**Small soccer humanoid robot**

**Who needs it, and why**
- Public universities and research institutes, for robot soccer and for research on walking and falling.
- They buy by tender. Bids are compared on figures that can be tested at acceptance, and robots stay in use for years after the contract.

**What it must do**
- Walk, kick and get up unaided from its front or back.
- 23 driven axes.
- Carry 1 kg strapped to each hand with the arm stretched; it needn't grip.
- Swing a foot at 3 m/s or more in a kick.
- Balance on one foot with its weight at any edge of the sole, from straight leg to full crouch.
- See a ball lying 0.5 m in front of its toes.
- Run for 2 hours at a mean draw of 250 W.

**Size and mass**
- 1.0 to 1.3 m tall, standing.
- 35 kg at most, so that two people can lift it.

**Safety**
- 48 V nominal, never above 60 V d.c.
- One stop control removes all motor power and leaves the computer running.
- A lifting point for a training gantry, good for three times the robot's weight.

**Surroundings**
- Dry halls with artificial turf, up to 35 °C. Falls are part of normal use.

**Must fit**
- Stereo depth camera, 124 x 29 x 26 mm, two M4 threads 95 mm apart in its back, view 87 x 58 degrees.
- AI computer with heat sink, 89 x 102 x 48 mm, 19 V, 60 W.

**Service**
- The buyer's technician exchanges a failed joint with hand tools.

**Making**
- 200 robots a year.
- We are a precision machine shop with a small assembly crew. We don't cut gears or wind motors, and we can carry at most eight moulds.

The designer's answer:

**What standing, crouching and falling ask**

We aim for 30 kg, a weight of 294 N, which leaves 5 kg below the limit.

- Knee, thigh level: 294 N x 0.236 m = 69 N m on one leg, 35 N m on each of two.
- Hip roll on one leg: 294 N x 0.106 m = 31 N m.
- Ankle, weight at the toe: 294 N x 0.122 m = 36 N m. At the sole's side: 294 N x 0.05 m = 15 N m.
- Shoulder: 1 kg at 0.412 m takes 4 N m; the arm itself adds about 3.
- Falls: we take 20 g for the battery's latches, to be tested.

**Decisions**

1. **Axes.** Six in each leg, four in each arm, two in the neck and one at the waist make 23. Wrists would cost the neck or the legs two axes, and these hands only push, prop and carry. They are rubber balls.

2. **Geared rotary drives on the joints.** A screw actuator on a 45 mm lever needs 130 N m / 0.045 m = 2.9 kN at the knee. At the ends of a 123 degree swing its lever is halved, so it needs 6 kN. A coaxial drive gives the same torque at every angle.

3. **Three drive diameters.** With the knee's motor, gears and output bearing in all 23 places, these bought pieces alone weigh 23 x 1.12 = 26 kg. So we use:

   | Diameter | Places | Gearing | Rated / peak, N m |
   |---|---|---|---|
   | 100 mm | knee | 18:1 | 47 / 130 |
   | 100 mm | hip pitch | 18:1 | 32 / 90 |
   | 88 mm | waist, hip roll, hip yaw | 25:1 | 22 / 60 |
   | 58 mm | arms, ankles | 36:1 | 13 / 36 |
   | 58 mm | neck | 10:1 | 3.8 / 7 |

   The two larger diameters share output flange and bearing. Motors, planetary sets and crossed roller bearings are bought; we turn the housings. Each drive has its own driver board and two encoders.

4. **Hip order: pitch, roll, yaw.** With yaw first, the heavy pitch drives would swing with the legs. Here they stay in the pelvis, back to back. Each is 57 mm long and their output faces are 116 mm apart, which leaves 2 mm between the caps.

5. **Drives carried at both ends.** At hip roll, shoulder roll, elbow and head pitch, a yoke is screwed to the output and a cheek runs on a ball bearing on the rear cap. The knee is straddled in the same way. Each cheek slides over its bearing, and an O-ring bonded in the mouth of its bore grips the outer ring; retaining compound would have to be eased off whenever a drive is exchanged. Nine drives lie in split cradles, each on a 4 mm dowel that fixes its angle. At the hip roll drive's peak torque that dowel sees 60 N m / 0.044 m = 1.4 kN, less what the clamp holds by friction.

6. **Ankle drives in the calf.** At the ankle they would lie 280 mm below the knee. In the calf they lie 134 mm below it on average, with about a quarter of the inertia. Two 45 mm cranks and two links work the heel, 40 mm behind the ankle. Together they pitch the foot with a peak of 65 N m, roughly 2 x 36 x 40/45. Against each other they roll it, with a peak of 38 N m. The price is leverage: in the deepest crouch the peaks fall to 28 and 15 N m. The toe asks 36, so the cranks must point back instead of forward, which keeps the links nearly upright. The torque gained and the room behind a bent knee are to be checked.

7. **Trunk as a box.** Deck, shelf and roof are screwed between two side frames, with 1.5 mm sheet in front and behind. The battery slides in from the back under the shelf and the computer stands on top. Two fans in the sides blow across its fins. The power board's heat passes through a soft pad into the rear sheet.

8. **Battery of 13 cells in series, three side by side.** Full, it has 13 x 4.2 = 54.6 V. Fourteen in series would reach 58.8 V and leave 1.2 V for what braking legs feed back. Capacity is 48 V x 10.5 Ah = 504 Wh; two side by side would last 1.3 hours. To allow for ageing the pack needs four: 48 V x 14 Ah / 250 W = 2.7 hours, with 13 more cells, a larger bay and a raised shelf. How 26 cells lie in each of the two layers, and whether the computer then clears the neck drive, is to be worked out.

9. **No brakes.** A brake in each drive adds mass and length, and a robot that locks stiff while falling hits harder. Without power it goes limp, so it needs holding. When power goes, each driver shorts its motor's windings through its own transistors, held on by a capacitor, so that the robot sinks instead of dropping on its helper; how fast, and how long they hold, is to be tested. A milled handle behind the neck takes a 150 kg sling; one for 100 kg would do only up to 100 / 3 = 33 kg, and the robot may weigh 35. At three times 35 kg each leg of the handle carries 515 N; where its screw well starts, 515 x 26 / 229 mm³ = 58 MPa.

10. **Stop circuit.** Two switches in series feed the motors, and each is held on by its own contact of the stop button. The computer's supply branches off before them.

11. **Head.** The camera sits 1.09 m up behind a flared hood. The neck pitches down 47 degrees and half the view adds 29.

12. **Cables.** Five chains carry 48 V and CAN from drive to drive; with separate runs, five cables would cross each hip pitch joint instead of one. A knee at rated torque and full speed draws 47 x 11.7 / 48 = 11.5 A before losses; each leg's 15 A fuse leaves 3.5 A for them and for the other drives on it. But a leg's plugs take only 2 x 6.5 = 13 A, so stronger plugs must be chosen. The drives' cables are tied on both sides of the joints they cross; the camera's is tied on the trunk only, so the head's motion works its plug: a tie on the head frame must be added.

**Making 200 a year**

- Load-bearing links: 7075-T6, milled. Cradles are open, so that a cutter reaches them along their axis.
- Deck, shelf, side frames, head frame and arm tubes: 6061-T6, milled or turned.
- Drive housings: 6061-T6, turned, with all three seats bored from the rear in one chucking.
- Ankle cross and heel pin: 42CrMo4, for small sections under high load.
- Foot plates, trunk sheets, soles, knee caps and rings: laser-cut flat.
- Seven moulds: chest, back, hip cover, foot cover, two head shells, hand. The ABS covers have 2 mm walls and draft.
- Other covers and the battery's housings: sintered PA12, which needs no tool.

**From drive to robot**

1. Build each drive from the rear, with its output flange from the front, and close its cap.
2. Build the trunk frame with waist, shoulder and neck drives, boards and computer.
3. Add pelvis, head and legs. Cranks and links go on last in each shank.
4. Slide in the battery, close the trunk covers round it, then add the arms.
5. Run every joint through its range and zero the encoders.

For service a drive is exchanged whole. At the knee, a cap and a ring on adhesive tape peel off the screws.

**Check against the brief**

| Target | Verdict |
|---|---|
| 23 axes | Met |
| 1.0 to 1.3 m | Met: 1,173 mm |
| 35 kg | Planned at 30 kg; to be tested by weighing the first robot |
| 1 kg on each hand | Met: about 7 N m against 13 rated |
| Kick at 3 m/s | Knee alone gives 11.7 rad/s x 0.322 m = 3.8 m/s at full drive speed; under load to be tested |
| Walk; get up unaided from front or back | To be tested |
| One foot, any edge, any crouch | Missed in the deepest crouch: 28 N m against 36 at the toe, and no margin in roll. Met with the foot square, for short holds |
| Ball at 0.5 m | Met: the view reaches the floor about 0.25 m from the toes |
| 2 h at 250 W | Missed once the pack ages: 504 / 250 = 2.0 h is just reached on paper with a new one, to be tested, and there is no reserve |
| 48 V, below 60 V | Met at 54.6 V; braking peaks rely on a chopper, to be tested |
| Stop control | Met by the circuit |
| Lifting, three times the weight | Met: 3 x 35 = 105 kg on a 150 kg sling; 58 MPa in the handle, whose 7075-T6 yields at about 500 |
| Camera and computer | Met: holes 95 mm apart, hood flared for 87 x 58 degrees; 89 mm computer between sheets 92 mm apart, 19 V x 5 A = 95 W for its 60 |
| Dry halls, turf, 35 °C | Heat and turf dust to be tested: no seals are specified, and they must be chosen before release |
| Falls; years of use | Not shown: shock on gears and bearings, and their life, are to be worked out, then tested |
| Joint exchange | To be tested: cheeks slide off their bearings, which only an O-ring grips |
| No gears cut or motors wound; at most eight moulds | Met: both are bought; seven moulds |
| 200 a year, small crew | Not shown: the hours for 23 x 200 = 4,600 drives a year are to be worked out |

Further weaknesses: standing on one leg asks 31 N m of a hip roll drive rated at 22 and, with the thigh level, 69 N m of a knee rated at 47, so long holds will heat them. So will 36 N m at the toe heat ankle drives rated at 23. We must ask the buyer how long a hold lasts and work out the windings' heat; motors that can't bear it must grow.

Open points:

- The ankle cranks that point back, the larger pack, the legs' stronger plugs, the camera cable's tie on the head frame and the seals are not yet in the model that follows, and hold up its release.
- So does the test of the shorted windings.

design.py (build123d, millimetres) builds the pieces and their assembly, and ends with product, the parts list, where each made piece names the folder of its shop programs. Its other words: bodies: what moves as one, the first standing still; joins: how the copies of a body hold; joints: a tree, each at 0 in the pose drawn; stops: copies that meet at the end of a range; loops: pins that close a linkage; couples: gears, screws, belts and cables; springs: their two ends; order: each copy with the way it comes from, and how far; show: about six seconds of the product at work; yearly: how many are made in a year; spec: the ratings, loads, sizes and flows of such a product; drives: what moves each axis; tools: tool points with their payload; balances: it walks, flies, swims or balances; harnesses: wires and cables with their ends, holds and runs, cut to length. Part 1 of 4:

FILE: design.py
"""Each link has its own frame: X forward, Y left, Z up, with the legs straight and the arms stretched sideways.
A drive's frame has its output face on z = 0, its body along +z and its two sockets toward +x."""
import functools
import math
from bisect import bisect
from collections import defaultdict
from contextlib import contextmanager
from dataclasses import dataclass, replace
from itertools import accumulate

from build123d import *


# ---------------------------------------------------------------- axes
NECK_Z, NECK_RISE = 359, 62  # neck yaw above the hips, head pitch above that
SHOULDER_Y, SHOULDER_Z = 153, 335  # where shoulder pitch and roll cross
TWIST_OUT, UPPER_ARM, HAND_OUT = 61, 147, 204  # roll to twist flange, on to the elbow, on to the ball's middle
HIP_Y, ROLL_DROP, YAW_DROP = 106, 20, 82
KNEE_X, KNEE_Z = -14, -134  # from the yaw flange
SHANK, CROSS_DROP, SOLE_Z = 280, 12, -30

RANGES = {"neck yaw": (-58, 58), "head pitch": (-18, 47), "waist": (-58, 58),
          "shoulder pitch": (-188, 68), "shoulder roll": (-94, 88), "arm twist": (-128, 128), "elbow": (-120, 2),
          "hip pitch": (-118, 118), "hip roll": (-21, 88), "hip yaw": (-58, 58), "knee": (0, 123),
          "ankle pitch": (-50, 20), "ankle roll": (-25, 25)}
HIP_HEIGHT, TRUNK_PITCH = 345, 75
POSE = {"neck yaw": 0, "head pitch": -7, "waist": -15,
        "left shoulder pitch": -64, "left shoulder roll": -88, "left arm twist": 0, "left elbow": -10,
        "right shoulder pitch": -70, "right shoulder roll": -83, "right arm twist": 0, "right elbow": -8,
        "left hip pitch": -9, "left hip roll": 5, "left hip yaw": 5, "left knee": 8, "left ankle pitch": -22, "left ankle roll": 0,
        "right hip pitch": -116, "right hip roll": 0, "right hip yaw": 11, "right knee": 109, "right ankle pitch": -48, "right ankle roll": -8}

# ---------------------------------------------------------------- fits and fasteners
SLIP, PRESS, BOND, LEAD_IN = 0.02, 0.04, 0.05, 0.4  # on diameter: pilots, press fits, glue lines; chamfer
TIGHT, RETAIN = 0.01, 0.03  # ball bearings: inner ring pressed on (k5), outer ring set in retaining compound, but for the cheeks'
RUBBER_RING, RUBBER_SEAT = (0.8, 1), 1.5  # a 1 mm O-ring as it sits squeezed round a cheek's bearing: height, width; depth of the step that it lies in
CAP_PLAY = 0.12  # a drive cap's spigot, with room for the anodising on both faces
SEAM, WALL, DRAFT, BOSS_D = 0.3, 2, 1.5, 9  # between covers; their wall, draft angle and screw bosses
ROOT_R, SHUT_OFF = WALL / 2, 3.5  # a moulding's inside corners; the lean of a notch's sides, where the mould's halves shut on each other
PITCH = {2: 0.4, 3: 0.5, 4: 0.7, 5: 0.8, 6: 1}
CLEAR = {2: 2.4, 3: 3.4, 4: 4.5, 5: 5.5, 6: 6.6}  # ISO 273 medium
HEAD = {2: 3.8, 3: 5.5, 4: 7, 5: 8.5, 6: 10}  # ISO 4762
COUNTERBORE = {2: 5, 3: 6.2, 4: 7.6, 5: 9.2}
SUNK = 2.24  # ISO 10642 head, in diameters
# Cap screws are class 12.9, sunk and button screws 10.9; all that go into metal are set with medium threadlocker.
UP = (Align.CENTER, Align.CENTER, Align.MIN)


# ---------------------------------------------------------------- drives: all inner sizes
@dataclass(frozen=True)
class Output:
    """An output flange on its crossed roller bearing."""
    bearing: tuple  # bore, outside, width
    head_d: float
    head: float
    pilot: float
    screw: int
    circle: float
    seat: float  # a link's thickness under its screw heads
    screw_length: int
    dowel: float  # the planet pins run on through the flange into the link
    dowel_circle: float
    carrier_screw: tuple
    bore: float


@dataclass(frozen=True)
class Drive:
    size: str
    d: float
    out: Output
    nose: float  # pilot of the housing
    face: float  # mounting face, behind the output face
    mount: tuple  # screw, count, circle, length
    gear_d: float
    gear_end: float
    motor: tuple  # outside, stack, air gap diameter, rotor bore, end winding
    rotor_bearing: tuple
    board_d: float
    lead_r: float  # phase leads
    port: tuple  # notch for the sockets: from x, half width
    cap_screw: tuple  # size, count, length
    pin: tuple  # radial spring pins that take the ring gear's torque and thrust: diameter, length, count
    stages: tuple  # from the output back: ratio, planets, face width
    rating: tuple  # rated and peak N m, degrees a second
    amps: tuple  # in a phase, r.m.s., at rated and peak torque
    keys: tuple = ()  # angles of the holes in the barrel by which a cradle's dowel locates it

    ratio = property(lambda k: round(math.prod(stage[0] for stage in k.stages)))
    bearing_end = property(lambda k: k.out.head + k.out.bearing[2])
    stack_z = property(lambda k: k.gear_end + 0.5 + k.motor[4])
    shield_z = property(lambda k: k.stack_z + k.motor[1] + k.motor[4] + 0.5)
    housing_end = property(lambda k: k.shield_z + SHIELD_WEB)
    sun_end = property(lambda k: k.shield_z - SUN_SHORT)  # the steel of shaft and bearing ends here, clear of the magnets
    board_z = property(lambda k: k.sun_end + MAGNET_TOP + SENSE_GAP + SENSOR)
    track_d = property(lambda k: 18 if k.out is OUT_SMALL else 20)  # the rotor's encoder ring
    cap_z = property(lambda k: k.board_z + BOARD + 2)
    length = property(lambda k: k.shield_z + 15)
    collar_z = property(lambda k: k.sun_end - k.rotor_bearing[2] - COLLAR)
    hexagon = property(lambda k: k.rotor_bearing[0] + 1)
    pin_z = property(lambda k: (k.bearing_end + k.gear_end) / 2)
    hub_holes = property(lambda k: (k.motor[3] // 4 - 1, ring(k.motor[3] / 2 + 6, 6)))
    pin_seats = property(lambda k: [Plane((x, y, k.pin_z), (0, 0, 1), (-x, -y, 0)) for x, y in ring(k.d, k.pin[2], 180)])
    key_seats = property(lambda k: [Plane((*polar(k.d / 2, a), KEY_Z), (0, 0, 1), (*polar(-1, a), 0)) for a in k.keys])
    mount_spots = property(lambda k: ring(k.mount[2], k.mount[1]))
    cap_spots = property(lambda k: ring((k.d + k.motor[0]) / 2, k.cap_screw[1]))
    sockets = property(lambda k: [(k.board_d / 2 - (3 if k.board_d < 60 else 4), s * (k.port[1] - 1) / 2, 0) for s in (1, -1)])  # mouth and facing
    lead_spots = property(lambda k: [polar(k.lead_r, 180 + a) for a in (-14, 0, 14)])


BOARD, SHIELD_WEB, CAP_WALL, COLLAR, SUN_SHORT = 1.6, 1.5, 1.5, 4, 1.5
# The output's magnet gives 95 mT at the chip on the axis. The rotor's ring has the motor's 16 poles, so it has no field there; its own chip, over its rim, gets 55 mT.
ROD_MAGNET, RING_MAGNET = (4, 2), (12, 1.5)  # diameter or bore, thickness
MAGNET_TOP, SENSE_GAP, SENSOR = 3.8, 0.8, 0.9  # sun shaft's end to the magnets' faces, on to the chips, on to the board
HUB_STEM, CUP_STEM, CUP_D, CUP_FOOT, CUP_RUN = (6, 4), 4, 5, 1.2, 0.05  # the encoder hub's stem in the sun; the magnet cup, which runs in it
HUB_POCKET, CUP_POCKET = (CUP_D + 0.5, 3), (ROD_MAGNET[0] + 2 * BOND, 1.7)  # diameter, depth
KEY, KEY_Z = (4, 8), 22  # a cradle's dowel, half of it standing out; its place behind the output face
NIP = 0.2  # both seats of the output bearing are this much short, so that even its narrowest rings are clamped
NOSE_Z, PILOT_DEPTH, DOWEL_OUT, ROD_D, PIN_SUNK = 1, 1.5, 3, 3, 0.2
CARRIER_SEAT, CARRIER_THREAD, LEAD_D, STATOR_SLOTS = 5, 7.5, 1.4, 18
CARRIER_DISC, CARRIER_RUN = 3, 0.5  # the carrier's disc with its collar; their gap to the bearing's outer ring and the ring gear
NOSE_RING = 19  # the small sets' first stage runs in the ring gear's nose
OUT_SMALL = Output((25, 41, 8), 33, 6.5, 23, 3, 28.5, 3.5, 8, 3, 15, (3, 16), 7)
OUT_LARGE = Output((40, 65, 10), 51, 3, 20, 5, 30, 4, 12, 5, 30, (4, 14), 16)
SMALL = Drive("Small", 58, OUT_SMALL, 40, 5, (3, 6, 50, 8), 47, 26, (50, 14, 35, 26, 4), (8, 16, 5), 50, 20.5, (9, 12.5), (2, 4, 16), (3, 8, 3),
              ((3.6, 6, 4), (3, 3, 2), (10 / 3, 3, 5)), (13, 36, 1080), (5, 13), (-45, 0, 45, 90))
NECK = replace(SMALL, size="Neck", stages=((3, 3, 7), (10 / 3, 3, 5)), rating=(3.8, 7, 720))
MEDIUM = Drive("Medium", 88, OUT_LARGE, 70, 6, (4, 6, 80, 12), 68, 24, (78, 10, 59, 49, 4.5), (12, 21, 5), 78, 33.5, (20, 15.5), (3, 6, 16), (4, 14, 6),
               ((5, 4, 7.5), (5, 4, 2.5)), (22, 60, 625), (5, 13), (-90, 90))
HIP = replace(MEDIUM, size="Hip", d=100, mount=(4, 8, 88, 12), gear_end=18, motor=(90, 14, 69, 58, 4.5), pin=(3, 20, 8),
              stages=((3.6, 6, 5.5), (5, 4, 2.5)), rating=(32, 90, 715), amps=(8, 22), keys=())
KNEE = replace(HIP, size="Knee", motor=(90, 22, 69, 58, 4.5), stages=((3.6, 6, 10), (5, 3, 6)), rating=(47, 130, 670), amps=(11, 30))
REAR_CIRCLE = (MEDIUM.d + MEDIUM.motor[0]) / 2  # the medium drive's rear mount: eight M3 and two dowels, through cap and shield into the housing
REAR_SPOTS, REAR_DOWELS = ([polar(REAR_CIRCLE / 2, s * a) for a in angles for s in (-1, 1)] for angles in ((45, 75, 105, 165), (125,)))
REAR_THREAD, REAR_DOWEL, REAR_DOWEL_IN = 10.5, (3, 20), 3.5


@dataclass(frozen=True)
class Fork:
    """A drive held round its middle by saddle and band, and the yoke and cheek that straddle it."""
    drive: Drive
    flange_x: float  # output face from the middle
    rise: float  # saddle: its foot to the drive's axis
    offset: float
    band: float  # width
    screw: int
    reach: float  # yoke: axis to the face of its base
    base: float
    arm: float
    hub_r: float
    half: float  # half width at the base
    bearing: tuple

    cheek_x = property(lambda f: f.flange_x - f.drive.length - 1)
    key_x = property(lambda f: f.flange_x - KEY_Z)
    cheek = property(lambda f: f.bearing[2] + 1.5)
    ear = property(lambda f: f.drive.d / 2 + 2 * f.screw + 3)
    clamp_spots = property(lambda f: grid(f.band - 16, f.drive.d + 2 * f.screw + 4))
    cheek_spots = property(lambda f: [(i * (f.half // 2 - 0.5), f.reach - 1 - f.base / 2) for i in (-1.5, -0.5, 0.5, 1.5)])


ARM_FORK = Fork(SMALL, 32, 51, 0, 40, 3, TWIST_OUT, 8, 6, 19, 22, (15, 24, 5))
HIP_FORK = Fork(MEDIUM, 28, 48, ROLL_DROP, 42, 4, YAW_DROP, 10, 8, 27, 28, (25, 37, 7))
CLAMP_GAP, BAND_WALL, BAND_SEAT, CHEEK_SEAT = 1, 3.5, 4.5, 4
SADDLE_SUNK = 3.8  # the hip saddle is thin under its drive, so its screws are countersunk
HIP_COVER, HIP_COVER_R, HIP_COVER_SPOTS, HIP_TIE = 13, 40, [(-18, 42), (18, 42)], 58
JOURNAL_BORE, ANCHOR_FACE, ANCHOR_TIE = 21, 4.5, 12  # round the socket on a drive's axis; the cable anchor's tongue from the axis, its tie from the journal
COVER_SEAT = 3  # plastic under a cover screw's head

# ---------------------------------------------------------------- pelvis and legs
WAIST_Z = 64  # the waist drive's output face
HIP_FLANGE_Y = HIP_Y - HIP_FORK.rise
PELVIS_HALF, PELVIS_TOP, PELVIS_IN, BRIDGE, BRIDGE_HALF = 56, 62, 45, 10, 36
BRIDGE_SPOTS = [(x, PELVIS_TOP - BRIDGE / 2) for x in (-27, -9, 9, 27)]
BRIDGE_DOWEL, BRIDGE_DOWELS = (4, 8), [(x, PELVIS_TOP - BRIDGE / 2) for x in (-18, 18)]  # half in each plate, they take the hip's torque
PELVIS_TIE_AT = (11, 35)
PELVIS_GRIP, TIE_D, TIE_SPOTS = 7, 10, [(-40, -40), (40, -40)]  # bridge and ties under the covers
PELVIS_COVER_SPOTS = [(y, PELVIS_TOP - BRIDGE / 2) for y in (-22, 22)]

THIGH_D, THIGH_RIM_Z, THIGH_NECK_Z, THIGH_NECK_X, THIGH_IN_Y, THIGH_RING_Y = 95, -50, -66, 36, -20, 18
THIGH_COVER_SPOTS, THIGH_TIE_AT = [(y, -77) for y in (-12, 12)], (-22, -74)
COLLAR_DEPTH = 16
KNEE_FLANGE_Y, KNEE_HEAD_R, KNEE_HEAD, KNEE_WEB, KNEE_CAP_D, KNEE_ROOM = 33, 38, 10.5, 6.5, 42, 56
KNEE_CHEEK_Y = KNEE_FLANGE_Y - KNEE.length - 1
KNEE_CHEEK_SPOTS = [(15, -62), (35, -62), (34.5, -51)]
SHIN_HALF, FORK_HALF, FORK_DEPTH, FORK_R, ANKLE_R = 16, 12, 32, 9, 12
SHIN_WINDOWS = [[(32.5, -79), (19.5, -79), (25, -101), (32.5, -101)], [(32.5, -116), (21, -116), (6, -134), (21, -152), (31, -152)],
                [(29, -168), (25, -168), (13, -203), (21.5, -203)], [(17.5, -219), (13, -219), (9, -234), (13.5, -234)]]
CALF_X, CALF_Z, CALF_FLANGE_Y = -14, (-100, -168), 34  # upper drive's output faces out, lower one's in
CALF_MID, CALF_STEP = sum(CALF_Z) / 2, CALF_Z[0] - CALF_Z[1]
CALF_SPOTS = [(y, z) for y in (-11, 11) for z in (-CALF_STEP, 0, CALF_STEP)]
CALF_KEYS = [(s * (CALF_FLANGE_Y - KEY_Z), z) for s, z in zip((1, -1), CALF_Z)]
CALF_COVER_SPOTS = [(0, -CALF_STEP), (0, CALF_STEP)]
CALF_EAR, CALF_HALF, CALF_COVER_FOOT = 8, 32.5, 6.5
CRANK, CRANK_T, CRANK_TOP, CRANK_RANGE = 45, 6, -65.5, (-35, 70)
ANKLE_RATINGS = {"pitch": (23, 65, 1080), "roll": (14, 38, 710)}  # both drives with the foot square; in the deepest crouch the peaks fall to 28 and 15
LINKS, LINK_T, LINK_W, LINK_EYE = (173, 106), 6, 14, 26
LINK_BOWS = (30, 12)  # the long link passes in front of the lower drive with the foot rolled fully in
BALL_D, BALL_HALF, BALL_RING = 16, 9.5, (20, 5)
HEEL_X, HEEL_Y, HEEL_Z, HEEL_PIN_D, POST_HALF = -40, 38, 28, 11, 11
ANKLE_LUG_X, ANKLE_LUG, LUG_R, CROSS_HALF, END_PLAY = 21, 6, 9, 8, 0.15
FOOT_HEEL, FOOT_TOE, FOOT_HALF, FOOT_TOP, SOLE, FOOT_PLATE = -101, 122, 50, 5, 4, 5
FOOT_DECK = SOLE_Z + SOLE + FOOT_PLATE
FOOT_BRACKET_SPOTS = [(x, y) for x in (-40, -8, 12) for y in (-18.5, 18.5)]
FOOT_COVER_SPOTS = [(x, y) for x in (-72, 78) for y in (-20, 20)]

# The ankle's ISO 3547 flanged bushes, for 2 kN each. Sold oversize, they are drawn as pressed in; the bores' edges are broken by hand
PIVOT_BORE = 8  # shaft diameter
PIVOT_OD = 10  # housing bore
PIVOT_L = 5.5  # length in all, flange included
PIVOT_FLANGE = 15  # flange diameter
PIVOT_WALL = 1.0  # wall and flange thickness
PIVOT_CH = 0.6  # length of the 20 degree lead-in outside
ROLL_PIN, PITCH_PIN, PIN_HEAD, PIN_NECK = ANKLE_LUG_X + ANKLE_LUG, SHIN_HALF + 0.5, (12, 2), (7, 4)  # half lengths; head and groove, diameter and length
PIN_PLAY, SET_SCREW = 0.4, (4, 5)  # under a pin's head

# ---------------------------------------------------------------- arms
SLEEVE_D, SLEEVE_BORE, SLEEVE_END, SPIGOT = 64, SMALL.d + 0.5, 77, 11
ELBOW_NECK_X, ELBOW_HALF, ARM_COVER_SPOTS = 17, 11, [(0, 89), (0, 103)]
ARM_TIE_AT = (15, 83)
FOREARM_END, FOREARM_D, FOREARM_BORE, HAND_D, HAND_BORE, HAND_GRIP = 206, 25, 22, 48, 24.4, 8
HAND_SPACER, WASHER = (8, HAND_GRIP, 6.2), (12, 1.6, 6.4)  # outside, length, bore
FOREARM_COVER_SPOTS = [(-24, 0), (24, 0)]

# ---------------------------------------------------------------- trunk: frame sizes
SHOULDER_FLANGE_Y = SHOULDER_Y - ARM_FORK.rise
NECK_FLANGE_Z = NECK_Z + NECK_RISE - ARM_FORK.rise
FRAME_X, FRAME_Y, FRAME_KNEE, SIDE, TIER, ROOF_X = 46, 86, 330, 6, 8, 36
DECK_Z, SHELF_Z, ROOF_Z = 94, 215, NECK_FLANGE_Z - SMALL.face
TIER_X = (-26, 26)  # screws through the side frames
SHEAR_PLATE, SHEAR_Z = 1.5, (228, 318)
SHEAR_SPOTS = [(s * (FRAME_Y + SIDE / 2), z) for s in (-1, 1) for z in (SHEAR_Z[0] + 8, SHEAR_Z[1] - 8)]
COVER_SEATS = [(FRAME_X, DECK_Z + TIER / 2, 52), (FRAME_X, SHELF_Z + TIER / 2, 76), (ROOF_X, ROOF_Z + TIER / 2, 70)]  # x, z, y
FRAME_SPOTS = [(x, z) for _, z, _ in COVER_SEATS for x in TIER_X]
DECK_CUP_D, ARM_EXIT = 93, (-40, 352)
FLANK = [(-42, 117, 8), (0, 114), (44, 117, 8), (44, 294, 6), (0, 297), (-30, 295, 6), (-55, 226, 30)]
FLANK_SPOTS = [(0, 124), (0, 219), (0, 286)]
BATTERY_Z, BATTERY_W, BATTERY_H, BATTERY_X, LID = 170.5, 118, 88, (-72, 67.5), 13
LATCH_Y, LATCH_L, LATCH_H, LATCH_TRAVEL = 16, 32, 22, 5
LID_SPOTS = [(y, z) for y in (-53, 53) for z in (-38, 38)]
BAY_SPOTS = [(x, y) for x in (-32, 32) for y in (-67, 67)]
DOCK_X, DOCK_Y, XT60, XT60_PITCH, XT60_DEPTH, XT60_LENGTH = 20, 53.5, (15.6, 8.2), 7.2, 7, 16
TONGUE_X, TONGUE_H, SLIDE = -77, 12, 0.5  # play on each side of what slides
BAY_X, BAY_WALL, KEEPER_X = -81.5, 4, TONGUE_X - 0.3  # the latches drop into windows in the bay's walls
CELL, HOLDER, CELL_RAILS = (18, 65), (2, 93, 80), (25, 33)  # the rails stand at this y above and below, and at this z at the sides
PAD, PAD_SQUEEZE, BAY_PAD_X = (60, 24, 2), 0.5, -25
LATCH_SPRING_X, LATCH_SPRING = -77.5, (6, 38, 4.8)
COMPUTER, COMPUTER_X, COMPUTER_SPOTS = (89, 102, 48), 0.5, [(x, y) for x in (-37, 37) for y in (-55, 55)]  # round a module of 87 x 100
POWER_BOARD, POWER_Z, POWER_STANDOFF = (112, 76), 272, 10
POWER_SPOTS = [(x, y) for x in (-51, 51) for y in (-33, 33)]
POWER_SOCKETS = {"J2": (-56, -14, 180), "J3": (56, -14, 0), "J4": (-38, 38, 90), "J5": (38, 38, 90), "J6": (24, 38, 90), "J7": (56, 4, 0)}
THERMAL_PAD, THERMAL_PAD_AT = (50, 45, POWER_STANDOFF + 1), (-4, 10.5)  # under the motor switches and the 19 V converter
LEG_AMPS, PACK_AMPS = 12, 30  # without end: a knee at its rated torque and full speed; three cells side by side
TIE_MOUNT, TIE_SLOT, TIE_SLOT_STEP = 4, (2.5, 5), 6.5
FAN, FAN_HOLES, FAN_AT = 40, 32, (16, 258)
DUCT_WALL = 1.5  # of the collar between a flank's vents and its fan
FAN_SPOTS = [(FAN_AT[0] + i * FAN_HOLES / 2, FAN_AT[1] + i * FAN_HOLES / 2) for i in (-1, 1)]
IMU_SPOTS, SPEAKER_AT, MICROPHONE_AT = [(-16, -66), (16, -66)], (-32, 272), (32, 272)
MICROPHONE_SPOTS = [(MICROPHONE_AT[0] + y, MICROPHONE_AT[1]) for y in (-20, 20)]
PAD_X, PAD_DEPTH, PAD_HALF, PAD_Z = -84, 10, 66, (119, 296)  # the flat of the back
PANEL_Z, PANEL_SEAM = (219, 292), (1.6, 0.6)  # the seam round the panel over the battery: its ends; width and depth
PORT, PORT_Z, POWER_KEY_Y, STOP_AT = (48, 14), 278, 17, (-78, 0, 328)
PORT_SPOTS = [(y, PORT_Z) for y in (-29, 29)]
HANDLE_Y, HANDLE_OUT, HANDLE_BAR, HANDLE_GRIP = 54, 56, 12, 30
HANDLE_DROP, HANDLE_FOOT, FOOT_GRIP, ROOF_LUG = 11, 27, 15, (10, 18)  # each foot's second screw, under the first, in a lug of the roof
STRAP_D, STRAP_FORK, STRAP_TIP = 11, (-106, 0, 84), (-220, 0, 170)  # from the handle's bar
STRAP_BOWS = {1: (-12, 8, -16), -1: (7, -12, 9)}

# ---------------------------------------------------------------- head: frame sizes
HEAD_PLATE, HEAD_WALL_X, HEAD_HALF, CAMERA_Z = 9, (10, 18), 56, 110
CAMERA, CAMERA_SPOTS = (26, 124, 29), [(y, CAMERA_Z + 3) for y in (-47.5, 47.5)]
CAMERA_X, HOOD = 31, [(58, 110, 24), (95, 150, 48)]  # the camera's back; x, width and height of the hood that clears its 87 x 58 degrees
EAR_D, EAR_Y, THROAT_X = 54, 77, 42
HEAD_SEATS = [(13, CAMERA_Z - 4, HEAD_HALF), (-18, TWIST_OUT + 6, 24)]  # x, z, y
VISOR = {45: [(0, 51), (23, 53, 8), (57, 100, 26), (57, 132, 20), (0, 136)],  # half of the face's opening at two x; it flares, so that shells and visor end in blunt edges
         115: [(0, 22), (42, 25, 24), (108, 90, 46), (108, 142, 30), (0, 149)]}
VISOR_X, VISOR_SPOTS = 28, [(y, TWIST_OUT + HEAD_PLATE / 2) for y in (-16, 16)]

# Skins, a row at each turn of the outline: along the limb, half width, front, back, fullness
TRUNK_ROWS = [(86, 98, 66, 72, 5), (125, 100, 72, 79, 5), (215, 101, 77, 81, 5), (285, 105, 79, 81, 5), (335, 108, 70, 70, 4.5), (379, 107, 52, 52, 4.5)]
HEAD_ROWS = [(28, 36, 70, 4, 2.3), (46, 55, 80, 34, 2.3), (72, 69, 87, 57, 2.3), (100, 75, 91, 67, 2.25), (194, 76, 92, 68, 2.2)]
THIGH_ROWS = [(-124, 32, 46, 44, 4), (-100, 38, 48, 46, 3.6), (-82, 45, 49, 47, 3), (THIGH_NECK_Z - SEAM, 48, 48, 47.5, 2.6)]
UPPER_ARM_ROWS = [(SLEEVE_END + SEAM, 32, 32, 32, 2), (98, 33, 27, 27, 2.8), (128, 34, 27, 27, 4)]
FOREARM_ROWS = [(TWIST_OUT - 1, 36, 22, 22, 4), (85, 30, 22, 22, 2.8), (130, 20, 18, 18, 2.2), (186, 15, 15, 15, 2)]


# ---------------------------------------------------------------- lofted skins
def section(x, y0, y1, z0, z1, n, mid, slope, side):
    """The outline across X at x: y0 to y1 wide at height mid, z0 to z1 high. n: 2 an ellipse, 3 full, 6 nearly square; (above, below) if they differ. Both halves lean in from mid by slope, the draft."""
    y, half, edges = (y0 + y1) / 2, (y1 - y0) / 2, []
    for high, power in zip((z1 - mid, z0 - mid), n if isinstance(n, tuple) else (n, n)):
        if abs(high) < 1e-6:
            edges.append(Edge.make_line((x, y1, mid), (x, y0, mid)))
            continue
        lean = min(slope * abs(high), 0.6 * half)
        turns = [k * math.pi / 400 for k in range(401)]
        rise = [abs(math.sin(t)) ** (2 / power) if 0 < k < 400 else 0 for k, t in enumerate(turns)]
        fine = [Vector(x, y + (half - lean * r) * math.copysign(abs(math.cos(t)) ** (2 / power), math.cos(t)), mid + high * r) for t, r in zip(turns, rise)]
        run = [0, *accumulate((b - a).length for a, b in zip(fine, fine[1:]))]
        spots = [(bisect(run, s := run[-1] * k / 12) - 1, s) for k in range(1, 12)]
        points = [fine[0], *(fine[i] + (fine[i + 1] - fine[i]) * ((s - run[i]) / (run[i + 1] - run[i])) for i, s in spots), fine[-1]]
        ways = [Vector(0, -lean, way * high).normalized() * (run[-1] / 12) for way in (1, -1)]
        edges.append(Edge.make_spline(points, ways, parameters=list(range(13)), scale=False))
    return Wire([edges[side < 0], Edge.make_line((x, y0, mid), (x, y1, mid))] if side else edges)


def rounded(s, depth, how):
    """Rows that close the end s over depth: a "dome", a barrel about "y" or "z" (which narrows at its tip, for draft), or "flat" with an edge of that radius."""
    x, y0, y1, z0, z1, n, mid = s
    y, out = (y0 + y1) / 2, []
    for f in (0.12, 0.2, 0.3, 0.4, 0.5, 0.6, 0.7, 0.8, 0.87, 0.93, 0.97, 0.99, 1):
        fy, fz = {"dome": (f, f), "y": (1, f), "z": (f, 1 - (1 - f) ** 4 * 1.3), "flat": (1, 1)}[how]
        edge = abs(depth) * (1 - f) * (how == "flat")
        out.append((x + depth * (1 - math.sqrt(1 - f * f)), y + (y0 - y) * fy + edge, y + (y1 - y) * fy - edge, mid + (z0 - mid) * fz + edge, mid + (z1 - mid) * fz - edge, n, mid))
    return out


def even(rows):
    """Rows at even steps, on curves that pass through the given ones and never overshoot them: a loft through uneven sections bulges."""
    flat = [(*r[:5], *(r[5] if isinstance(r[5], tuple) else (r[5], r[5])), r[6]) for r in rows]
    steps = [math.hypot(b[0] - a[0], max(abs(v - u) for u, v in zip(a[1:5], b[1:5]))) for a, b in zip(flat, flat[1:])]
    rates = [[(v - u) / h for u, v in zip(a, b)] for a, b, h in zip(flat, flat[1:], steps)]
    slopes = [rates[0], *([2 * p * q / (p + q) if p * q > 0 else 0 for p, q in zip(a, b)] for a, b in zip(rates, rates[1:])), rates[-1]]
    out, count = [], min(max(round(sum(steps) / 7.5), 20), 40)
    for i in range(count):
        s, k = i * sum(steps) / (count - 1), 0
        while k < len(steps) - 1 and s > steps[k]:
            s, k = s - steps[k], k + 1
        t, h = s / steps[k], steps[k]
        r = [(1 + 2 * t) * (1 - t) ** 2 * a + t * (1 - t) ** 2 * h * p + t * t * (3 - 2 * t) * b + t * t * (t - 1) * h * q for a, b, p, q in zip(flat[k], flat[k + 1], slopes[k], slopes[k + 1])]
        out.append((*r[:5], (r[5], r[6]), r[7]))
    return out


def laid(rows, wall, start, end, past):
    rows = [(*r[:5], r[5] if len(r) > 5 else 2.5, r[6] if len(r) > 6 else (r[3] + r[4]) / 2) for r in rows]
    if wall:
        slope = lambda k, i: (rows[min(k + 1, len(rows) - 1)][i] - rows[max(k - 1, 0)][i]) / (rows[min(k + 1, len(rows) - 1)][0] - rows[max(k - 1, 0)][0])
        rows = [(r[0], *(r[i] + wall * math.hypot(1, slope(k, i)) * (1 if i % 2 else -1) for i in range(1, 5)), *r[5:]) for k, r in enumerate(rows)]
    for way, how in ((1, start), (-1, end)):
        first, rest = (rows[0], rows[1:]) if way > 0 else (rows[-1], rows[-2::-1])
        first = (first[0] + way * (wall if how else -past * bool(wall)), *first[1:])
        rows = ((rounded(first, way * max(how[0] - wall, 1), how[1]) if how else [first]) + rest)[::way]
    return even(rows)


def body(rows, wall=0.0, start=None, end=None, side=0, past=1.0, draft=1.5, at=Plane.XY):
    """A smooth solid along X through rows (x, y0, y1, z0, z1, n, mid); n and mid may be left off; mid = z0 (a flat bottom) is for solid bodies with square or dome ends only.
    start, end: (depth, "dome", "y", "z" or "flat") closes that end inside the first or last x, round or with an edge radius, and the next row lies further in than depth; None cuts it square and leaves it open.
    With wall: the room inside, which runs past an open end. side: 1 or -1 gives only what lies above or below mid; a room then reaches 1 past it, so that a half shell is the one less the other. at: where X, Y and Z lie."""
    rows = [(*r[:6], r[6] - side * bool(wall)) for r in laid(rows, wall, start, end, past)]
    near = [(rows[max(k - 1, 0)], rows[min(k + 1, len(rows) - 1)]) for k in range(len(rows))]
    steep = [min(math.hypot(1, max(abs(b[1] - a[1]), abs(b[2] - a[2])) / (b[0] - a[0])), 4) for a, b in near]
    return Solid.make_loft([at * section(*r, math.tan(math.radians(draft)) * s, side) for r, s in zip(rows, steep)])


@functools.cache
def _skin(rows, wall, start, end, draft):
    upright = Plane((0, 0, 0), x_dir=(0, 0, 1), z_dir=(-1, 0, 0))
    return body([(z, -half, half, -front, back, n, 0 if draft else (back - front) / 2) for z, half, front, back, n in rows], wall, start, end, draft=draft, at=upright)


def skin(rows, wall=0.0, start=None, end=None, draft=0):
    """A limb's outer body along Z, or with wall the room inside it; with draft it is widest at x = 0."""
    return _skin(tuple(rows), wall, start, end, draft)


# ---------------------------------------------------------------- sketch and hole features
def polar(r, degrees):
    return (r * math.cos(math.radians(degrees)), r * math.sin(math.radians(degrees)))


def ring(d, count, start=None):
    """Spots on a bolt circle, half a step off the x axis unless start says otherwise."""
    return [polar(d / 2, (180 / count if start is None else start) + 360 * i / count) for i in range(count)]


def grid(x, y):
    return [(i * x / 2, j * y / 2) for i in (-1, 1) for j in (-1, 1)]


def plan(z):
    """Sketch plane (x, y) at height z; it extrudes toward +z."""
    return Plane.XY.offset(z)


def side(y):
    """Sketch plane (x, z) at y; it extrudes toward -y."""
    return Plane.XZ.offset(-y)


def front(x):
    """Sketch plane (y, z) at x; it extrudes toward +x."""
    return Plane.YZ.offset(x)


def closed(arcs):
    """A face from arcs (start, middle, end) and corners (point,), joined by straight lines."""
    edges = []
    for this, following in zip(arcs, arcs[1:] + arcs[:1]):
        if len(this) == 3:
            edges.append(Edge.make_three_point_arc(*this))
        if (following[0] - this[-1]).length > 1e-6:
            edges.append(Edge.make_line(this[-1], following[0]))
    face = Face(Wire(edges))
    return face if face.normal_at().Z > 0 else -face


def outline(*corners, mode=Mode.ADD):
    """A polygon in the open sketch; a corner (x, y, r) is rounded."""
    points, arcs = [Vector(*c[:2]) for c in corners], []
    for i, (corner, p) in enumerate(zip(corners, points)):
        if len(corner) == 2:
            arcs.append((p,))
            continue
        a, b, r = (points[i - 1] - p).normalized(), (points[(i + 1) % len(points)] - p).normalized(), corner[2]
        half = math.radians(a.get_angle(b)) / 2
        arcs.append((p + a * (r / math.tan(half)), p + (a + b).normalized() * (r / math.sin(half) - r), p + b * (r / math.tan(half))))
    add(closed(arcs), mode=mode)


def belt(*circles, mode=Mode.ADD):
    """The outline of a belt run anticlockwise round circles (x, y, r); a negative radius makes a hollow."""
    spans = []
    for (x0, y0, r0), (x1, y1, r1) in zip(circles, circles[1:] + circles[:1]):
        spans.append(math.degrees(math.atan2(y1 - y0, x1 - x0) - math.acos((r0 - r1) / math.hypot(x1 - x0, y1 - y0))))
    arcs = []
    for i, (x, y, r) in enumerate(circles):
        wrap = (spans[i] - spans[i - 1]) % math.copysign(360, r)
        arcs.append(tuple(Vector(x, y) + Vector(*polar(r, spans[i - 1] + wrap * t)) for t in (0, 0.5, 1)))
    add(closed(arcs), mode=mode)


def turned(*corners, on=Plane.XY, mode=Mode.ADD):
    """Revolves corners (r, z) about the plane's normal; a corner (r, z, c) is chamfered."""
    points, path = [Vector(c[0], 0, c[1]) for c in corners], []
    for i, (corner, p) in enumerate(zip(corners, points)):
        path += [p + (q - p).normalized() * corner[2] for q in (points[i - 1], points[(i + 1) % len(points)])] if len(corner) == 3 else [p]
    revolve(Face(Wire.make_polygon(path)).moved(on.location), Axis(on.origin, on.z_dir), mode=mode)


def posts(plane, d, height, spots=((0, 0),), mode=Mode.ADD):
    """Round bosses on a plane; a negative height runs against its normal."""
    with Locations(plane.offset(min(height, 0))), Locations(*spots):
        Cylinder(d / 2, abs(height), align=UP, mode=mode)


def holes(plane, d, depth, spots=((0, 0),)):
    posts(plane, d, depth, spots, Mode.SUBTRACT)


def tapped(plane, size, depth, spots=((0, 0),)):
    """Blind threads, the core drilled two pitches deeper."""
    holes(plane, size, depth, spots)
    holes(plane, size - PITCH[size], depth + math.copysign(2 * PITCH[size], depth), spots)


def counterbored(seat, size, grip, above, spots):
    """Holes for cap screws whose heads bear on the plane seat: grip is the way of the shank, above the room for the head."""
    holes(seat, CLEAR[size], grip, spots)
    holes(seat, COUNTERBORE[size], -math.copysign(above, grip), spots)


def countersunk(plane, size, depth, spots):
    holes(plane, CLEAR[size], depth, spots)
    radii = (SUNK * size / 2, CLEAR[size] / 2)
    cone = radii[0] - radii[1]
    with Locations(plane.offset(0 if depth > 0 else -cone)), Locations(*spots):
        Cone(*(radii if depth > 0 else radii[::-1]), cone, align=UP, mode=Mode.SUBTRACT)


def mouth(face, d):
    """The lead-in of a bore that runs along the plane's normal."""
    turned((0, 0), (d / 2 + LEAD_IN, 0), (d / 2, LEAD_IN), (0, LEAD_IN), on=face, mode=Mode.SUBTRACT)


def block(x, y, z, mode=Mode.ADD):
    """A box between two values on each axis."""
    with Locations((sum(x) / 2, sum(y) / 2, sum(z) / 2)):
        Box(*(abs(b - a) for a, b in (x, y, z)), mode=mode)


def flange_seat(out, face, thick, sunk=0, dowel_depth=None):
    """What a link needs on an output flange: pilot, dowel holes and six screw holes. The plane's normal points into the link."""
    high = PILOT_DEPTH - 0.2
    turned((0, 0), (0, -high), ((out.pilot - SLIP) / 2, -high, LEAD_IN), ((out.pilot - SLIP) / 2, 0), on=face)
    holes(face.offset(-high), out.dowel + BOND, high + (dowel_depth or thick), ring(out.dowel_circle, 3, 0))
    if sunk:
        holes(face.offset(sunk), 12, thick, ring(out.circle, 6))
        countersunk(face.offset(sunk), out.screw, -sunk, ring(out.circle, 6))
    else:
        counterbored(face.offset(out.seat), out.screw, -out.seat, thick, ring(out.circle, 6))


def housing_seat(k, face):
    """Bore and countersunk bolt circle of the wall that a drive's housing is screwed to. The plane is the drive's frame."""
    turned((0, NOSE_Z), (k.nose / 2, NOSE_Z), (k.nose / 2, k.face - LEAD_IN), (k.nose / 2 + LEAD_IN, k.face), (0, k.face), on=face, mode=Mode.SUBTRACT)
    countersunk(face.offset(NOSE_Z), k.mount[0], k.face - NOSE_Z, k.mount_spots)


def bearing_seat(bearing, face, through):
    """A stepped bore along the plane's normal, whose lip touches the outer ring only. That slides in, through a rubber ring at the mouth."""
    r, wide, rubber = (bearing[1] + SLIP) / 2, bearing[2], bearing[1] / 2 + RUBBER_RING[0]
    turned((0, 0), (rubber, 0), (rubber, RUBBER_SEAT), (r, RUBBER_SEAT), (r, wide), (r - 1.5, wide), (r - 1.5, through), (0, through), on=face, mode=Mode.SUBTRACT)


def kidneys(plane, circle, wide, count, depth, skip=None):
    """Lightening pockets between the screws of a bolt circle, but for the one at the angle skip."""
    half = 180 / count - math.degrees((wide + 10) / circle)
    arcs = [Edge.make_three_point_arc(*(polar(circle / 2, a + t * half) for t in (-1, 0, 1))) for a in range(0, 360, 360 // count) if a != skip]
    with BuildSketch(plane) as pockets:
        for arc in arcs:
            SlotArc(arc, wide)
    extrude(pockets.sketch, amount=depth, dir=plane.z_dir, mode=Mode.SUBTRACT)


def cones(plane, d, height, spots=((0, 0),), mode=Mode.ADD, draft=0.75):
    """Like posts, but widening away from the plane."""
    radii = (d / 2, d / 2 + abs(height) * math.tan(math.radians(draft)))
    with Locations(plane.offset(min(height, 0))), Locations(*spots):
        Cone(*(radii if height > 0 else radii[::-1]), abs(height), align=UP, mode=mode)


def cover_holes(foot, way, spots):
    """Wells down a cover's bosses, whose feet stand on the plane; way is +1 or -1 along its normal, outward."""
    holes(foot, CLEAR[3], way * COVER_SEAT, spots)
    cones(foot.offset(way * COVER_SEAT), COUNTERBORE[3], way * 60, spots, Mode.SUBTRACT)


def tie_slots(spots, turn=0):
    """Pairs of slots in the open sketch; each leaves a bridge for a cable tie"""
    with Locations(*[Pos(*p) * Rot(0, 0, turn) for p in spots]), GridLocations(TIE_SLOT_STEP, 1, 2, 1):
        Rectangle(*TIE_SLOT)


def moulding(outside, inside, parting, notches=None):
    """A moulded cover: what the cavity shapes, above the parting plane, less what the core shapes. The parting steps up round the notches in its rim."""
    with BuildPart() as cover:
        add(outside)
        split(bisect_by=parting)
        add(inside, mode=Mode.SUBTRACT)
        if notches:
            add(notches, mode=Mode.SUBTRACT)
    return cover.part


def mirrored(piece):
    with BuildPart() as other:
        add(piece.mirror(Plane.XZ))
    return other.part


# ---------------------------------------------------------------- made pieces of a drive
@functools.cache
def make_housing(k):
    """Barrel with stepped seats for output bearing, ring gear and stator, all filled from the rear."""
    lip, seat, gear, stator = k.out.head_d / 2 + 1.5, k.out.bearing[1] / 2, k.gear_d / 2, (k.motor[0] + BOND) / 2
    nose, winding = (k.nose - SLIP) / 2, k.motor[0] / 2 - 1
    ends = (k.gear_end + 1, k.housing_end - (REAR_THREAD + 3 if k is MEDIUM else 9.5))
    waist = [(k.d / 2, ends[0]), *((k.motor[0] / 2 + 2, z) for z in ends), (k.d / 2, ends[1])]
    with BuildPart() as housing:
        turned((lip, NOSE_Z), (nose, NOSE_Z, LEAD_IN), (nose, k.face), (k.d / 2, k.face, 0.8), *waist, (k.d / 2, k.housing_end, 0.3),
               (stator, k.housing_end, 0.3), (stator, k.stack_z), (winding, k.stack_z), (winding, k.gear_end), (gear, k.gear_end, 0.3),
               (gear, k.bearing_end - NIP), (seat, k.bearing_end - NIP, LEAD_IN), (seat, k.out.head), (lip, k.out.head))
        if k.out is OUT_LARGE:
            kidneys(plan(k.face), (k.d + k.gear_d) / 2, (k.d - k.gear_d) / 2 - 3.6, k.mount[1], k.gear_end - k.face - 1.5)
        tapped(plan(k.face), k.mount[0], k.mount[3] - (k.face - NOSE_Z) + 1.2, k.mount_spots)
        tapped(plan(k.housing_end), k.cap_screw[0], -k.cap_screw[0] - 4, k.cap_spots)
        for pin in k.pin_seats:
            holes(pin, k.pin[0], k.d / 2 - gear + 1)
        for key in k.key_seats:
            holes(key, KEY[0] + BOND, k.d / 2 - gear + 1)
        if k is MEDIUM:
            tapped(plan(k.housing_end), 3, -REAR_THREAD, REAR_SPOTS)
            holes(plan(k.housing_end), REAR_DOWEL[0] - SLIP, -REAR_DOWEL_IN, REAR_DOWELS)
    return housing.part


def rear_mount_holes(k):
    if k is MEDIUM:
        holes(plan(k.housing_end), CLEAR[3], k.length - k.housing_end, REAR_SPOTS)
        holes(plan(k.housing_end), REAR_DOWEL[0] + SLIP, k.length - k.housing_end, REAR_DOWELS)


def make_flange(out):
    end, shank = out.head + out.bearing[2] - NIP, (out.bearing[0] - SLIP / 2) / 2
    rim = 1 if out is OUT_SMALL else 0  # wall outside the threads
    with BuildPart() as flange:
        turned((0, PILOT_DEPTH), (out.pilot / 2, PILOT_DEPTH), (out.pilot / 2, 0, 0.3), (out.head_d / 2 + rim, 0, 0.3), (out.head_d / 2 + rim, out.head, 0.3 + rim),
               (shank, out.head), (shank, end, LEAD_IN), (0, end))
        holes(plan(0), out.bore, end)
        holes(plan(0), out.screw, end, ring(out.circle, 6))
        holes(plan(0), out.dowel + BOND, end, ring(out.dowel_circle, 3, 0))
        counterbored(plan(CARRIER_SEAT), out.carrier_screw[0], end, CARRIER_SEAT, ring(out.dowel_circle, 3))
    return flange.part


def make_rotor_hub(k):
    """A thin drum for the magnet ring, with a web that is pressed on the sun shaft's hexagon."""
    drum, bore = (k.motor[3] - BOND) / 2, k.hexagon / 2
    inside, start, end = k.motor[3] / 2 - 1.5, k.stack_z - 1, k.stack_z + k.motor[1] + 1
    web = (k.collar_z + 0.5, k.collar_z + COLLAR - 0.5)
    with BuildPart() as hub:
        turned((inside, start), (drum, start, LEAD_IN), (drum, end), (inside + 3, end), (inside + 3, end + 1.5), (inside, end + 1.5),
               (inside, web[1]), (0, web[1]), (0, web[0]), (inside, web[0]))
        with BuildSketch(plan(k.collar_z)):
            RegularPolygon(bore, 6, major_radius=False)
        extrude(amount=COLLAR, mode=Mode.SUBTRACT)
        if k.out is OUT_LARGE:
            holes(plan(k.collar_z), k.hub_holes[0], COLLAR, k.hub_holes[1])
    return hub.part


@functools.cache
def make_end_shield(k):
    """Carries the driver board, and the rear rotor bearing in a plain bore: only the front bearing locates the rotor."""
    z, seat, pilot, board = k.shield_z, (k.rotor_bearing[1] + RETAIN) / 2, k.motor[0] / 2, k.board_d / 2
    nose = k.sun_end - k.rotor_bearing[2]
    with BuildPart() as shield:
        turned((seat + 1.5, z), (seat, z), (seat, nose, 0.3), (seat + 2.5, nose), (seat + 2.5, z - 1), (seat + 4, z - 1), (seat + 4, z), (pilot, z, 0.3),
               (pilot, k.housing_end), (k.d / 2, k.housing_end, 0.3), (k.d / 2, k.cap_z, 0.3), (board, k.cap_z, 0.3), (board, k.board_z),
               (board - 1.5, k.board_z), (board - 1.5, k.housing_end), (seat + 1.5, k.housing_end))
        rear_mount_holes(k)
        block((k.port[0], k.d), (-k.port[1], k.port[1]), (k.board_z + 1, k.cap_z), Mode.SUBTRACT)  # under the plugs
        if k.d == HIP.d:
            kidneys(plan(k.cap_z), (k.d + k.board_d) / 2, 7.5, k.cap_screw[1], k.housing_end + 1 - k.cap_z, skip=0)
        holes(plan(z), 3.4, SHIELD_WEB, k.lead_spots)
        holes(plan(z), CLEAR[k.cap_screw[0]], 10, k.cap_spots)
    return shield.part


@functools.cache
def make_rear_cap(k, bearing=None):
    """Its spigot centres in the end shield and shuts the board in. With a bearing it has a hollow journal for a yoke's cheek."""
    spigot, room, rim, end = (k.board_d - CAP_PLAY) / 2, k.board_d / 2 - 1.5, k.board_z + BOARD + 0.3, k.length
    eye = JOURNAL_BORE / 2 if k.out is OUT_LARGE else 5  # round the middle socket, or over the status lamp
    top = [(eye, end)]
    if bearing:
        r = (bearing[0] + TIGHT) / 2
        top = [(r + 1.2, end), (r + 1.2, end + 0.5), (r, end + 0.5), (r, end + 1 + bearing[2], LEAD_IN), (eye, end + 1 + bearing[2], LEAD_IN)]
    with BuildPart() as cap:
        turned((eye, end - CAP_WALL), (room, end - CAP_WALL), (room, rim), (spigot, rim, 0.3), (spigot, k.cap_z), (k.d / 2, k.cap_z, 0.3), (k.d / 2, end, 0.5), *top)
        with BuildSketch(plan(rim)):
            outline((k.port[0], -k.port[1], 3.5), (k.d, -k.port[1]), (k.d, k.port[1]), (k.port[0], k.port[1], 3.5))
        extrude(amount=end - rim, mode=Mode.SUBTRACT)
        size, count, _ = k.cap_screw
        if k.d == HIP.d:
            kidneys(plan(end), k.d / 2 + room, 9, count, rim + 4.5 - end, skip=0)
        with BuildSketch(plan(end - size - 0.2)):  # open pockets for the screw heads
            with PolarLocations((k.d + k.motor[0]) / 4 + 3, count, 180 / count):
                SlotCenterToCenter(6, HEAD[size] + 0.7)
        extrude(amount=size + 0.2, mode=Mode.SUBTRACT)
        holes(plan(rim), CLEAR[size], end - rim, k.cap_spots)
        if not bearing:
            rear_mount_holes(k)
    return cap.part


def make_encoder_rod(k):
    """Brings the output's angle through the hollow sun to the board."""
    with BuildPart() as rod:
        Cylinder(ROD_D / 2, k.sun_end + MAGNET_TOP - ROD_MAGNET[1] - k.bearing_end, align=UP)
    return rod.part


def make_encoder_hub():
    """Set with retaining compound in the sun shaft, whose end is z = 0. It carries the rotor's encoder ring, and is the greased bush of the magnet cup."""
    stem, spigot, seat = (HUB_STEM[0] - RETAIN) / 2, (RING_MAGNET[0] - BOND) / 2, MAGNET_TOP - RING_MAGNET[1]
    with BuildPart() as hub:
        turned((0, -HUB_STEM[1]), (stem, -HUB_STEM[1], 0.3), (stem, 0), (stem + 1, 0), (stem + 1, 0.3), (spigot + 1, 0.3), (spigot + 1, seat),
               (spigot, seat), (spigot, MAGNET_TOP, 0.3), (0, MAGNET_TOP))
        holes(plan(-HUB_STEM[1]), CUP_STEM, HUB_STEM[1] + MAGNET_TOP)
        holes(plan(MAGNET_TOP), HUB_POCKET[0], -HUB_POCKET[1])
    return hub.part


def make_magnet_cup():
    """Centres the output's magnet on the end of the encoder rod."""
    stem, top = (CUP_STEM - CUP_RUN) / 2, MAGNET_TOP - ROD_MAGNET[1] + CUP_POCKET[1]
    with BuildPart() as cup:
        turned((0, -HUB_STEM[1]), (stem, -HUB_STEM[1], 0.2), (stem, CUP_FOOT), (CUP_D / 2, CUP_FOOT), (CUP_D / 2, top), (0, top))
        holes(plan(-HUB_STEM[1]), ROD_D + BOND, HUB_STEM[1] + top)
        holes(plan(top), CUP_POCKET[0], -CUP_POCKET[1])
    return cup.part


def make_cable_anchor():
    """Bonded in a hollow journal, whose end is z = 0, and open toward the plug's latch. The cable is tied to its tongue, so that the joint doesn't work the crimps."""
    r, top = (JOURNAL_BORE - 2 * BOND) / 2, ANCHOR_TIE + 3.5
    with BuildPart() as anchor:
        turned((r - 1.2, -6), (r, -6, LEAD_IN), (r, 0), (r + 1.5, 0), (r + 1.5, 1.5), (r - 1.2, 1.5))
        block((3, 2 * r), (-2 * r, 2 * r), (-6, top), Mode.SUBTRACT)
        with BuildSketch(side(3)):
            outline((-r - 1, 0), (-ANCHOR_FACE, 0), (-ANCHOR_FACE, top, 1.5), (-ANCHOR_FACE - 4, top), (-ANCHOR_FACE - 4, top - 1.5),
                    (-ANCHOR_FACE - 3, top - 1.5), (-ANCHOR_FACE - 3, ANCHOR_TIE - 3), (-r - 1, 1.5))
        extrude(amount=6)
    return anchor.part


def peg_holes(sockets):
    """Micro-Fit 3.0 right-angle sockets snap into a 3 mm hole, 4.6 behind their mouth."""
    holes(plan(0), 3, BOARD, [tuple(Vector(x, y) - Vector(polar(4.6, facing))) for x, y, facing in sockets])


def make_driver_board(k):
    with BuildPart() as board:
        Cylinder(k.board_d / 2 - 0.15, BOARD, align=UP)
        holes(plan(0), LEAD_D + 0.2, BOARD, k.lead_spots)
        peg_holes(k.sockets)
    return board.part


# ---------------------------------------------------------------- bought pieces of a drive
@functools.cache
def make_ring_gear(k):
    """Case of the planetary set; its face clamps the output bearing's outer ring, its nose reaches into the rotor and holds the front rotor bearing."""
    outer, nose, seat, wall = (k.gear_d - BOND) / 2, k.motor[3] / 2 - 2, (k.rotor_bearing[1] + RETAIN) / 2, k.collar_z - k.rotor_bearing[2]
    teeth, end = gear_room(k)
    recess = CARRIER_DISC if k is MEDIUM else 1  # over the inner ring and the carrier's collar
    with BuildPart() as gear:
        turned((teeth, k.bearing_end), (outer, k.bearing_end, LEAD_IN), (outer, k.gear_end), (nose, k.gear_end), (nose, k.collar_z), (seat, k.collar_z),
               (seat, wall), (seat - 1, wall), (seat - 1, end), (teeth, end))
        if k.out is OUT_SMALL:
            holes(plan(end), NOSE_RING, wall - 1 - end)
        else:
            holes(plan(k.bearing_end), k.out.head_d + 3, recess)
            turned((seat + 2.5, wall + 1), (teeth, wall + 1), (teeth, k.collar_z), (seat + 2.5, k.collar_z), mode=Mode.SUBTRACT)
        if k is MEDIUM:
            floor = k.bearing_end + recess + 2
            turned((nose + 1.5, floor), (outer - 5, floor), (outer - 5, k.gear_end), (nose + 1.5, k.gear_end), mode=Mode.SUBTRACT)
        for pin in k.pin_seats:
            holes(pin, k.pin[0], k.pin[1] + PIN_SUNK + 0.3)
    return gear.part


def gear_room(k):
    """Radius and rear end of the room in which the planets run."""
    if k.out is OUT_SMALL:
        return k.gear_d / 2 - 4.5, k.gear_end - 1
    return k.motor[3] / 2 - 3.5, k.collar_z - k.rotor_bearing[2] - 1

@functools.cache
def make_planet_carrier(k):
    """Output carrier, with each stage's planets as plain rollers"""
    out, z, sun = k.out, k.bearing_end, k.rotor_bearing[0] / 2
    teeth, level = [2 * gear_room(k)[0]] * len(k.stages), z + CARRIER_DISC
    if out is OUT_SMALL:
        teeth[-1] = NOSE_RING
    with BuildPart() as carrier:
        posts(plan(z), out.head_d - 1, CARRIER_DISC - CARRIER_RUN)  # the collar clamps the bearing's inner ring against the flange's head
        posts(plan(level), teeth[0] - 1, CARRIER_RUN - CARRIER_DISC)
        for i, (ratio, count, wide) in enumerate(k.stages):
            planet = (teeth[i] - teeth[i] / (ratio - 1)) / 2
            posts(plan(level), planet - 0.6, wide, ring(teeth[i] - planet, count, 0))
            if i + 1 < len(k.stages):  # this stage's sun, on the carrier of the one before
                posts(plan(level), teeth[i] - 2 * planet + 0.8, wide)
                posts(plan(level + wide), teeth[i + 1] - 4, 1)
            level += wide + 1
        holes(plan(z + CARRIER_DISC), 2 * sun + 0.4, level)
        posts(plan(z), out.carrier_screw[0] + 2, CARRIER_THREAD, ring(out.dowel_circle, 3))
        posts(plan(-DOWEL_OUT), out.dowel + BOND - SLIP, z + DOWEL_OUT, ring(out.dowel_circle, 3, 0))
        holes(plan(z), out.carrier_screw[0], CARRIER_THREAD, ring(out.dowel_circle, 3))
        holes(plan(z), ROD_D + BOND, CARRIER_DISC)
    return carrier.part


@functools.cache
def make_sun_shaft(k):
    """Hollow; the hexagon between its two bearing seats takes the rotor's torque."""
    r, z, corner = (k.rotor_bearing[0] + TIGHT) / 2, k.collar_z, k.hexagon / 2 + 0.6
    with BuildPart() as sun:
        with BuildSketch(plan(z)):
            RegularPolygon((k.hexagon + PRESS) / 2, 6, major_radius=False)
        extrude(amount=COLLAR)
        turned((0, z), (corner, z, LEAD_IN), (corner, z + COLLAR, LEAD_IN), (0, z + COLLAR), mode=Mode.INTERSECT)
        turned((0, k.bearing_end + 8), (r - 0.1, k.bearing_end + 8, 0.3), (r - 0.1, z - 5), (r, z - 5), (r, k.sun_end, 0.3), (0, k.sun_end))
        holes(plan(0), ROD_D + 1.6, k.length)
        holes(plan(k.sun_end), HUB_STEM[0], -HUB_STEM[1] - 0.5)
    return sun.part


def make_stator(k):
    outside, stack, gap, _, winding = k.motor
    top = k.stack_z + stack + winding
    with BuildPart() as stator:
        turned((gap / 2, k.stack_z), (outside / 2, k.stack_z), (outside / 2, k.stack_z + stack), (gap / 2, k.stack_z + stack))
        with PolarLocations((outside + gap) / 4 - 0.3, STATOR_SLOTS), Locations((0, 0, k.stack_z - winding)):
            Box((outside - gap) / 2 - 3.2, gap * math.pi / STATOR_SLOTS - 0.4, stack + 2 * winding - 1, align=UP)  # coils
        turned((min(k.lead_r - 1, gap / 2 + 2), top - 1), (outside / 2 - 3, top - 1), (outside / 2 - 3, top), (min(k.lead_r - 1, gap / 2 + 2), top))  # bus ring
        posts(plan(top), LEAD_D, k.board_z + BOARD + 1 - top, k.lead_spots)
    return stator.part


def make_rotor(k):
    _, stack, gap, bore, _ = k.motor
    with BuildPart() as rotor:
        posts(plan(k.stack_z - 1), gap - 1.2, stack + 2)
        holes(plan(k.stack_z - 1), bore, stack + 2)
    return rotor.part


def make_roller_ring(bearing, outer):
    """One ring of a crossed roller bearing; the rollers are a ridge on the inner one."""
    bore, outside, wide = bearing
    p, h, c = (bore + outside) / 4, wide / 4, wide / 2
    with BuildPart() as race:
        if outer:
            turned((p + 0.25, 0), (outside / 2, 0, 0.5), (outside / 2, wide, 0.5), (p + 0.25, wide), (p + 0.25, c + h), (p + 0.25 + h, c), (p + 0.25, c - h))
        else:
            turned((bore / 2, 0, 0.5), (p - 0.25, 0), (p - 0.25, c - h), (p, c - h), (p + h, c), (p, c + h), (p - 0.25, c + h), (p - 0.25, wide), (bore / 2, wide, 0.5))
    return race.part


def make_ball_ring(bearing, outer):
    bore, outside, wide = bearing
    split = bore / 2 + 0.16 * (outside - bore)
    with BuildPart() as race:
        if outer:
            turned((split + 0.05, 0), (outside / 2, 0, 0.3), (outside / 2, wide, 0.3), (split + 0.05, wide))
        else:
            turned((bore / 2, 0, 0.3), (split, 0), (split, wide), (bore / 2, wide, 0.3))
    return race.part


def make_pivot_bush():
    lead = PIVOT_CH * math.tan(math.radians(20))
    with BuildPart() as bush:
        with Locations((0, 0, PIVOT_WALL - PIVOT_L)):
            Cylinder(PIVOT_OD / 2, PIVOT_L, align=(Align.CENTER, Align.CENTER, Align.MIN))
        chamfer(bush.edges().filter_by(GeomType.CIRCLE).sort_by(Axis.Z)[0], PIVOT_CH, lead, reference=bush.faces().filter_by(GeomType.CYLINDER)[0])
        Cylinder(PIVOT_FLANGE / 2, PIVOT_WALL, align=(Align.CENTER, Align.CENTER, Align.MIN))
        Cylinder(PIVOT_BORE / 2, 3 * PIVOT_L, mode=Mode.SUBTRACT)
        fillet(bush.edges().filter_by(GeomType.CIRCLE).group_by(Axis.Z)[-1].sort_by(SortBy.RADIUS)[0], 0.9 * PIVOT_WALL)  # the bend
        with Locations((0, -PIVOT_FLANGE / 2, 0)):
            Box(0.1 + 0.008 * PIVOT_OD, PIVOT_FLANGE, 3 * PIVOT_L, mode=Mode.SUBTRACT)  # the joint
    return bush.part


def make_round(d, length, bore=0):
    """A magnet, spacer or coil spring, as a plain rod or tube."""
    with BuildPart() as piece:
        Cylinder(d / 2, length, align=UP)
        if bore:
            holes(plan(0), bore, length)
    return piece.part


def make_dowel(d, length):
    with BuildPart() as pin:
        turned((0, 0), (d / 2, 0, 0.1 * d), (d / 2, length, 0.1 * d), (0, length))
    return pin.part


def make_spring_pin(d, length):
    """As it sits in its hole; free, it is 0.4 larger."""
    with BuildPart() as pin:
        turned((0.3 * d, 0), ((d + PRESS) / 2, 0, 0.3), ((d + PRESS) / 2, length, 0.3), (0.3 * d, length))
        block((-d, 0), (-0.1, 0.1), (0, length), Mode.SUBTRACT)
    return pin.part


def make_screw(standard, d, length):
    r, tip = d / 2, [(0, -length), (d / 2, -length, 0.12 * d)]
    with BuildPart() as screw:
        if standard == "ISO10642":
            top = 0
            turned(*tip, (r, r - SUNK * r), (SUNK * r, 0), (0, 0))
        elif standard == "ISO4026":
            top = 0
            turned(*tip, (r, 0), (0, 0))
        elif standard == "ISO4762":
            top = d
            turned(*tip, (r, 0), (HEAD[d] / 2, 0), (HEAD[d] / 2, d, 0.1 * d), (0, d))
        else:
            top = (0.55 if standard == "ISO7380" else 0.83) * d
            head = 5.25 if d == 6 else 0.95 * d
            turned(*tip, (r, 0), (head, 0), (head, 0.25 * top), (0.5 * d, top), (0, top))
        with BuildSketch(plan(top)):
            RegularPolygon((0.25 if standard == "ISO4026" else 0.35) * d, 6, major_radius=False)
        extrude(amount=-0.45 * d, mode=Mode.SUBTRACT)
    return screw.part


# ---------------------------------------------------------------- saddles and yokes: hips, shoulders, elbows, neck
def make_saddle(f):
    """Stands on an output flange at z = 0 and holds the next drive, which lies along x."""
    out, top, y = f.drive.out, f.rise - CLAMP_GAP / 2, f.offset
    with BuildPart() as saddle:
        with BuildSketch(front(-f.band / 2)):
            foot = [(-25, 0, 6), (y + 23, 0, 30)] if y else [(-20, 23, 12), (-20, 0), (20, 0), (20, 23, 12)]
            outline((y - f.ear, top), (y - f.ear, top - 11, 6), *foot, (y + f.ear, top - 11, 6), (y + f.ear, top))
            with Locations((y, f.rise)):
                Circle(f.drive.d / 2, mode=Mode.SUBTRACT)
        extrude(amount=f.band)
        if not y:
            turned((19, 0), (40, 0), (40, 13), (19, 13), mode=Mode.SUBTRACT)  # round stem, where it leaves the trunk
        flange_seat(out, Plane.XY, f.rise, SADDLE_SUNK if y else 0, None if y else 6)
        holes(plan(f.rise - f.drive.d / 2 - KEY[1] / 2), KEY[0] - SLIP, KEY[1], [(s * f.key_x, y) for s in ((1, -1) if y else (1,))])  # the right hip takes the second hole
        tapped(plan(top), f.screw, -8.5, [(u, y + v) for u, v in f.clamp_spots])
    return saddle.part


def make_band(f):
    """The other half of the clamp, about the drive's axis."""
    r, foot, ear = f.drive.d / 2 + BAND_WALL, CLAMP_GAP / 2, 8
    with BuildPart() as band:
        with BuildSketch(front(-f.band / 2)) as section:
            Circle(r)
            RectangleRounded(2 * f.ear, 2 * ear, 1)
            fillet([v for v in section.vertices() if abs(math.hypot(v.X, v.Y) - r) < 0.01 and v.Y > 1], 5.5)
            Circle(f.drive.d / 2, mode=Mode.SUBTRACT)
            outline((-2 * r, foot), (-2 * r, -2 * r), (2 * r, -2 * r), (2 * r, foot), mode=Mode.SUBTRACT)
        extrude(amount=f.band)
        with BuildSketch():
            SlotOverall(0.6 * f.drive.d, 11, rotation=90)
        extrude(amount=r, mode=Mode.SUBTRACT)
        counterbored(plan(BAND_SEAT), f.screw, -BAND_SEAT, r, f.clamp_spots)
    return band.part
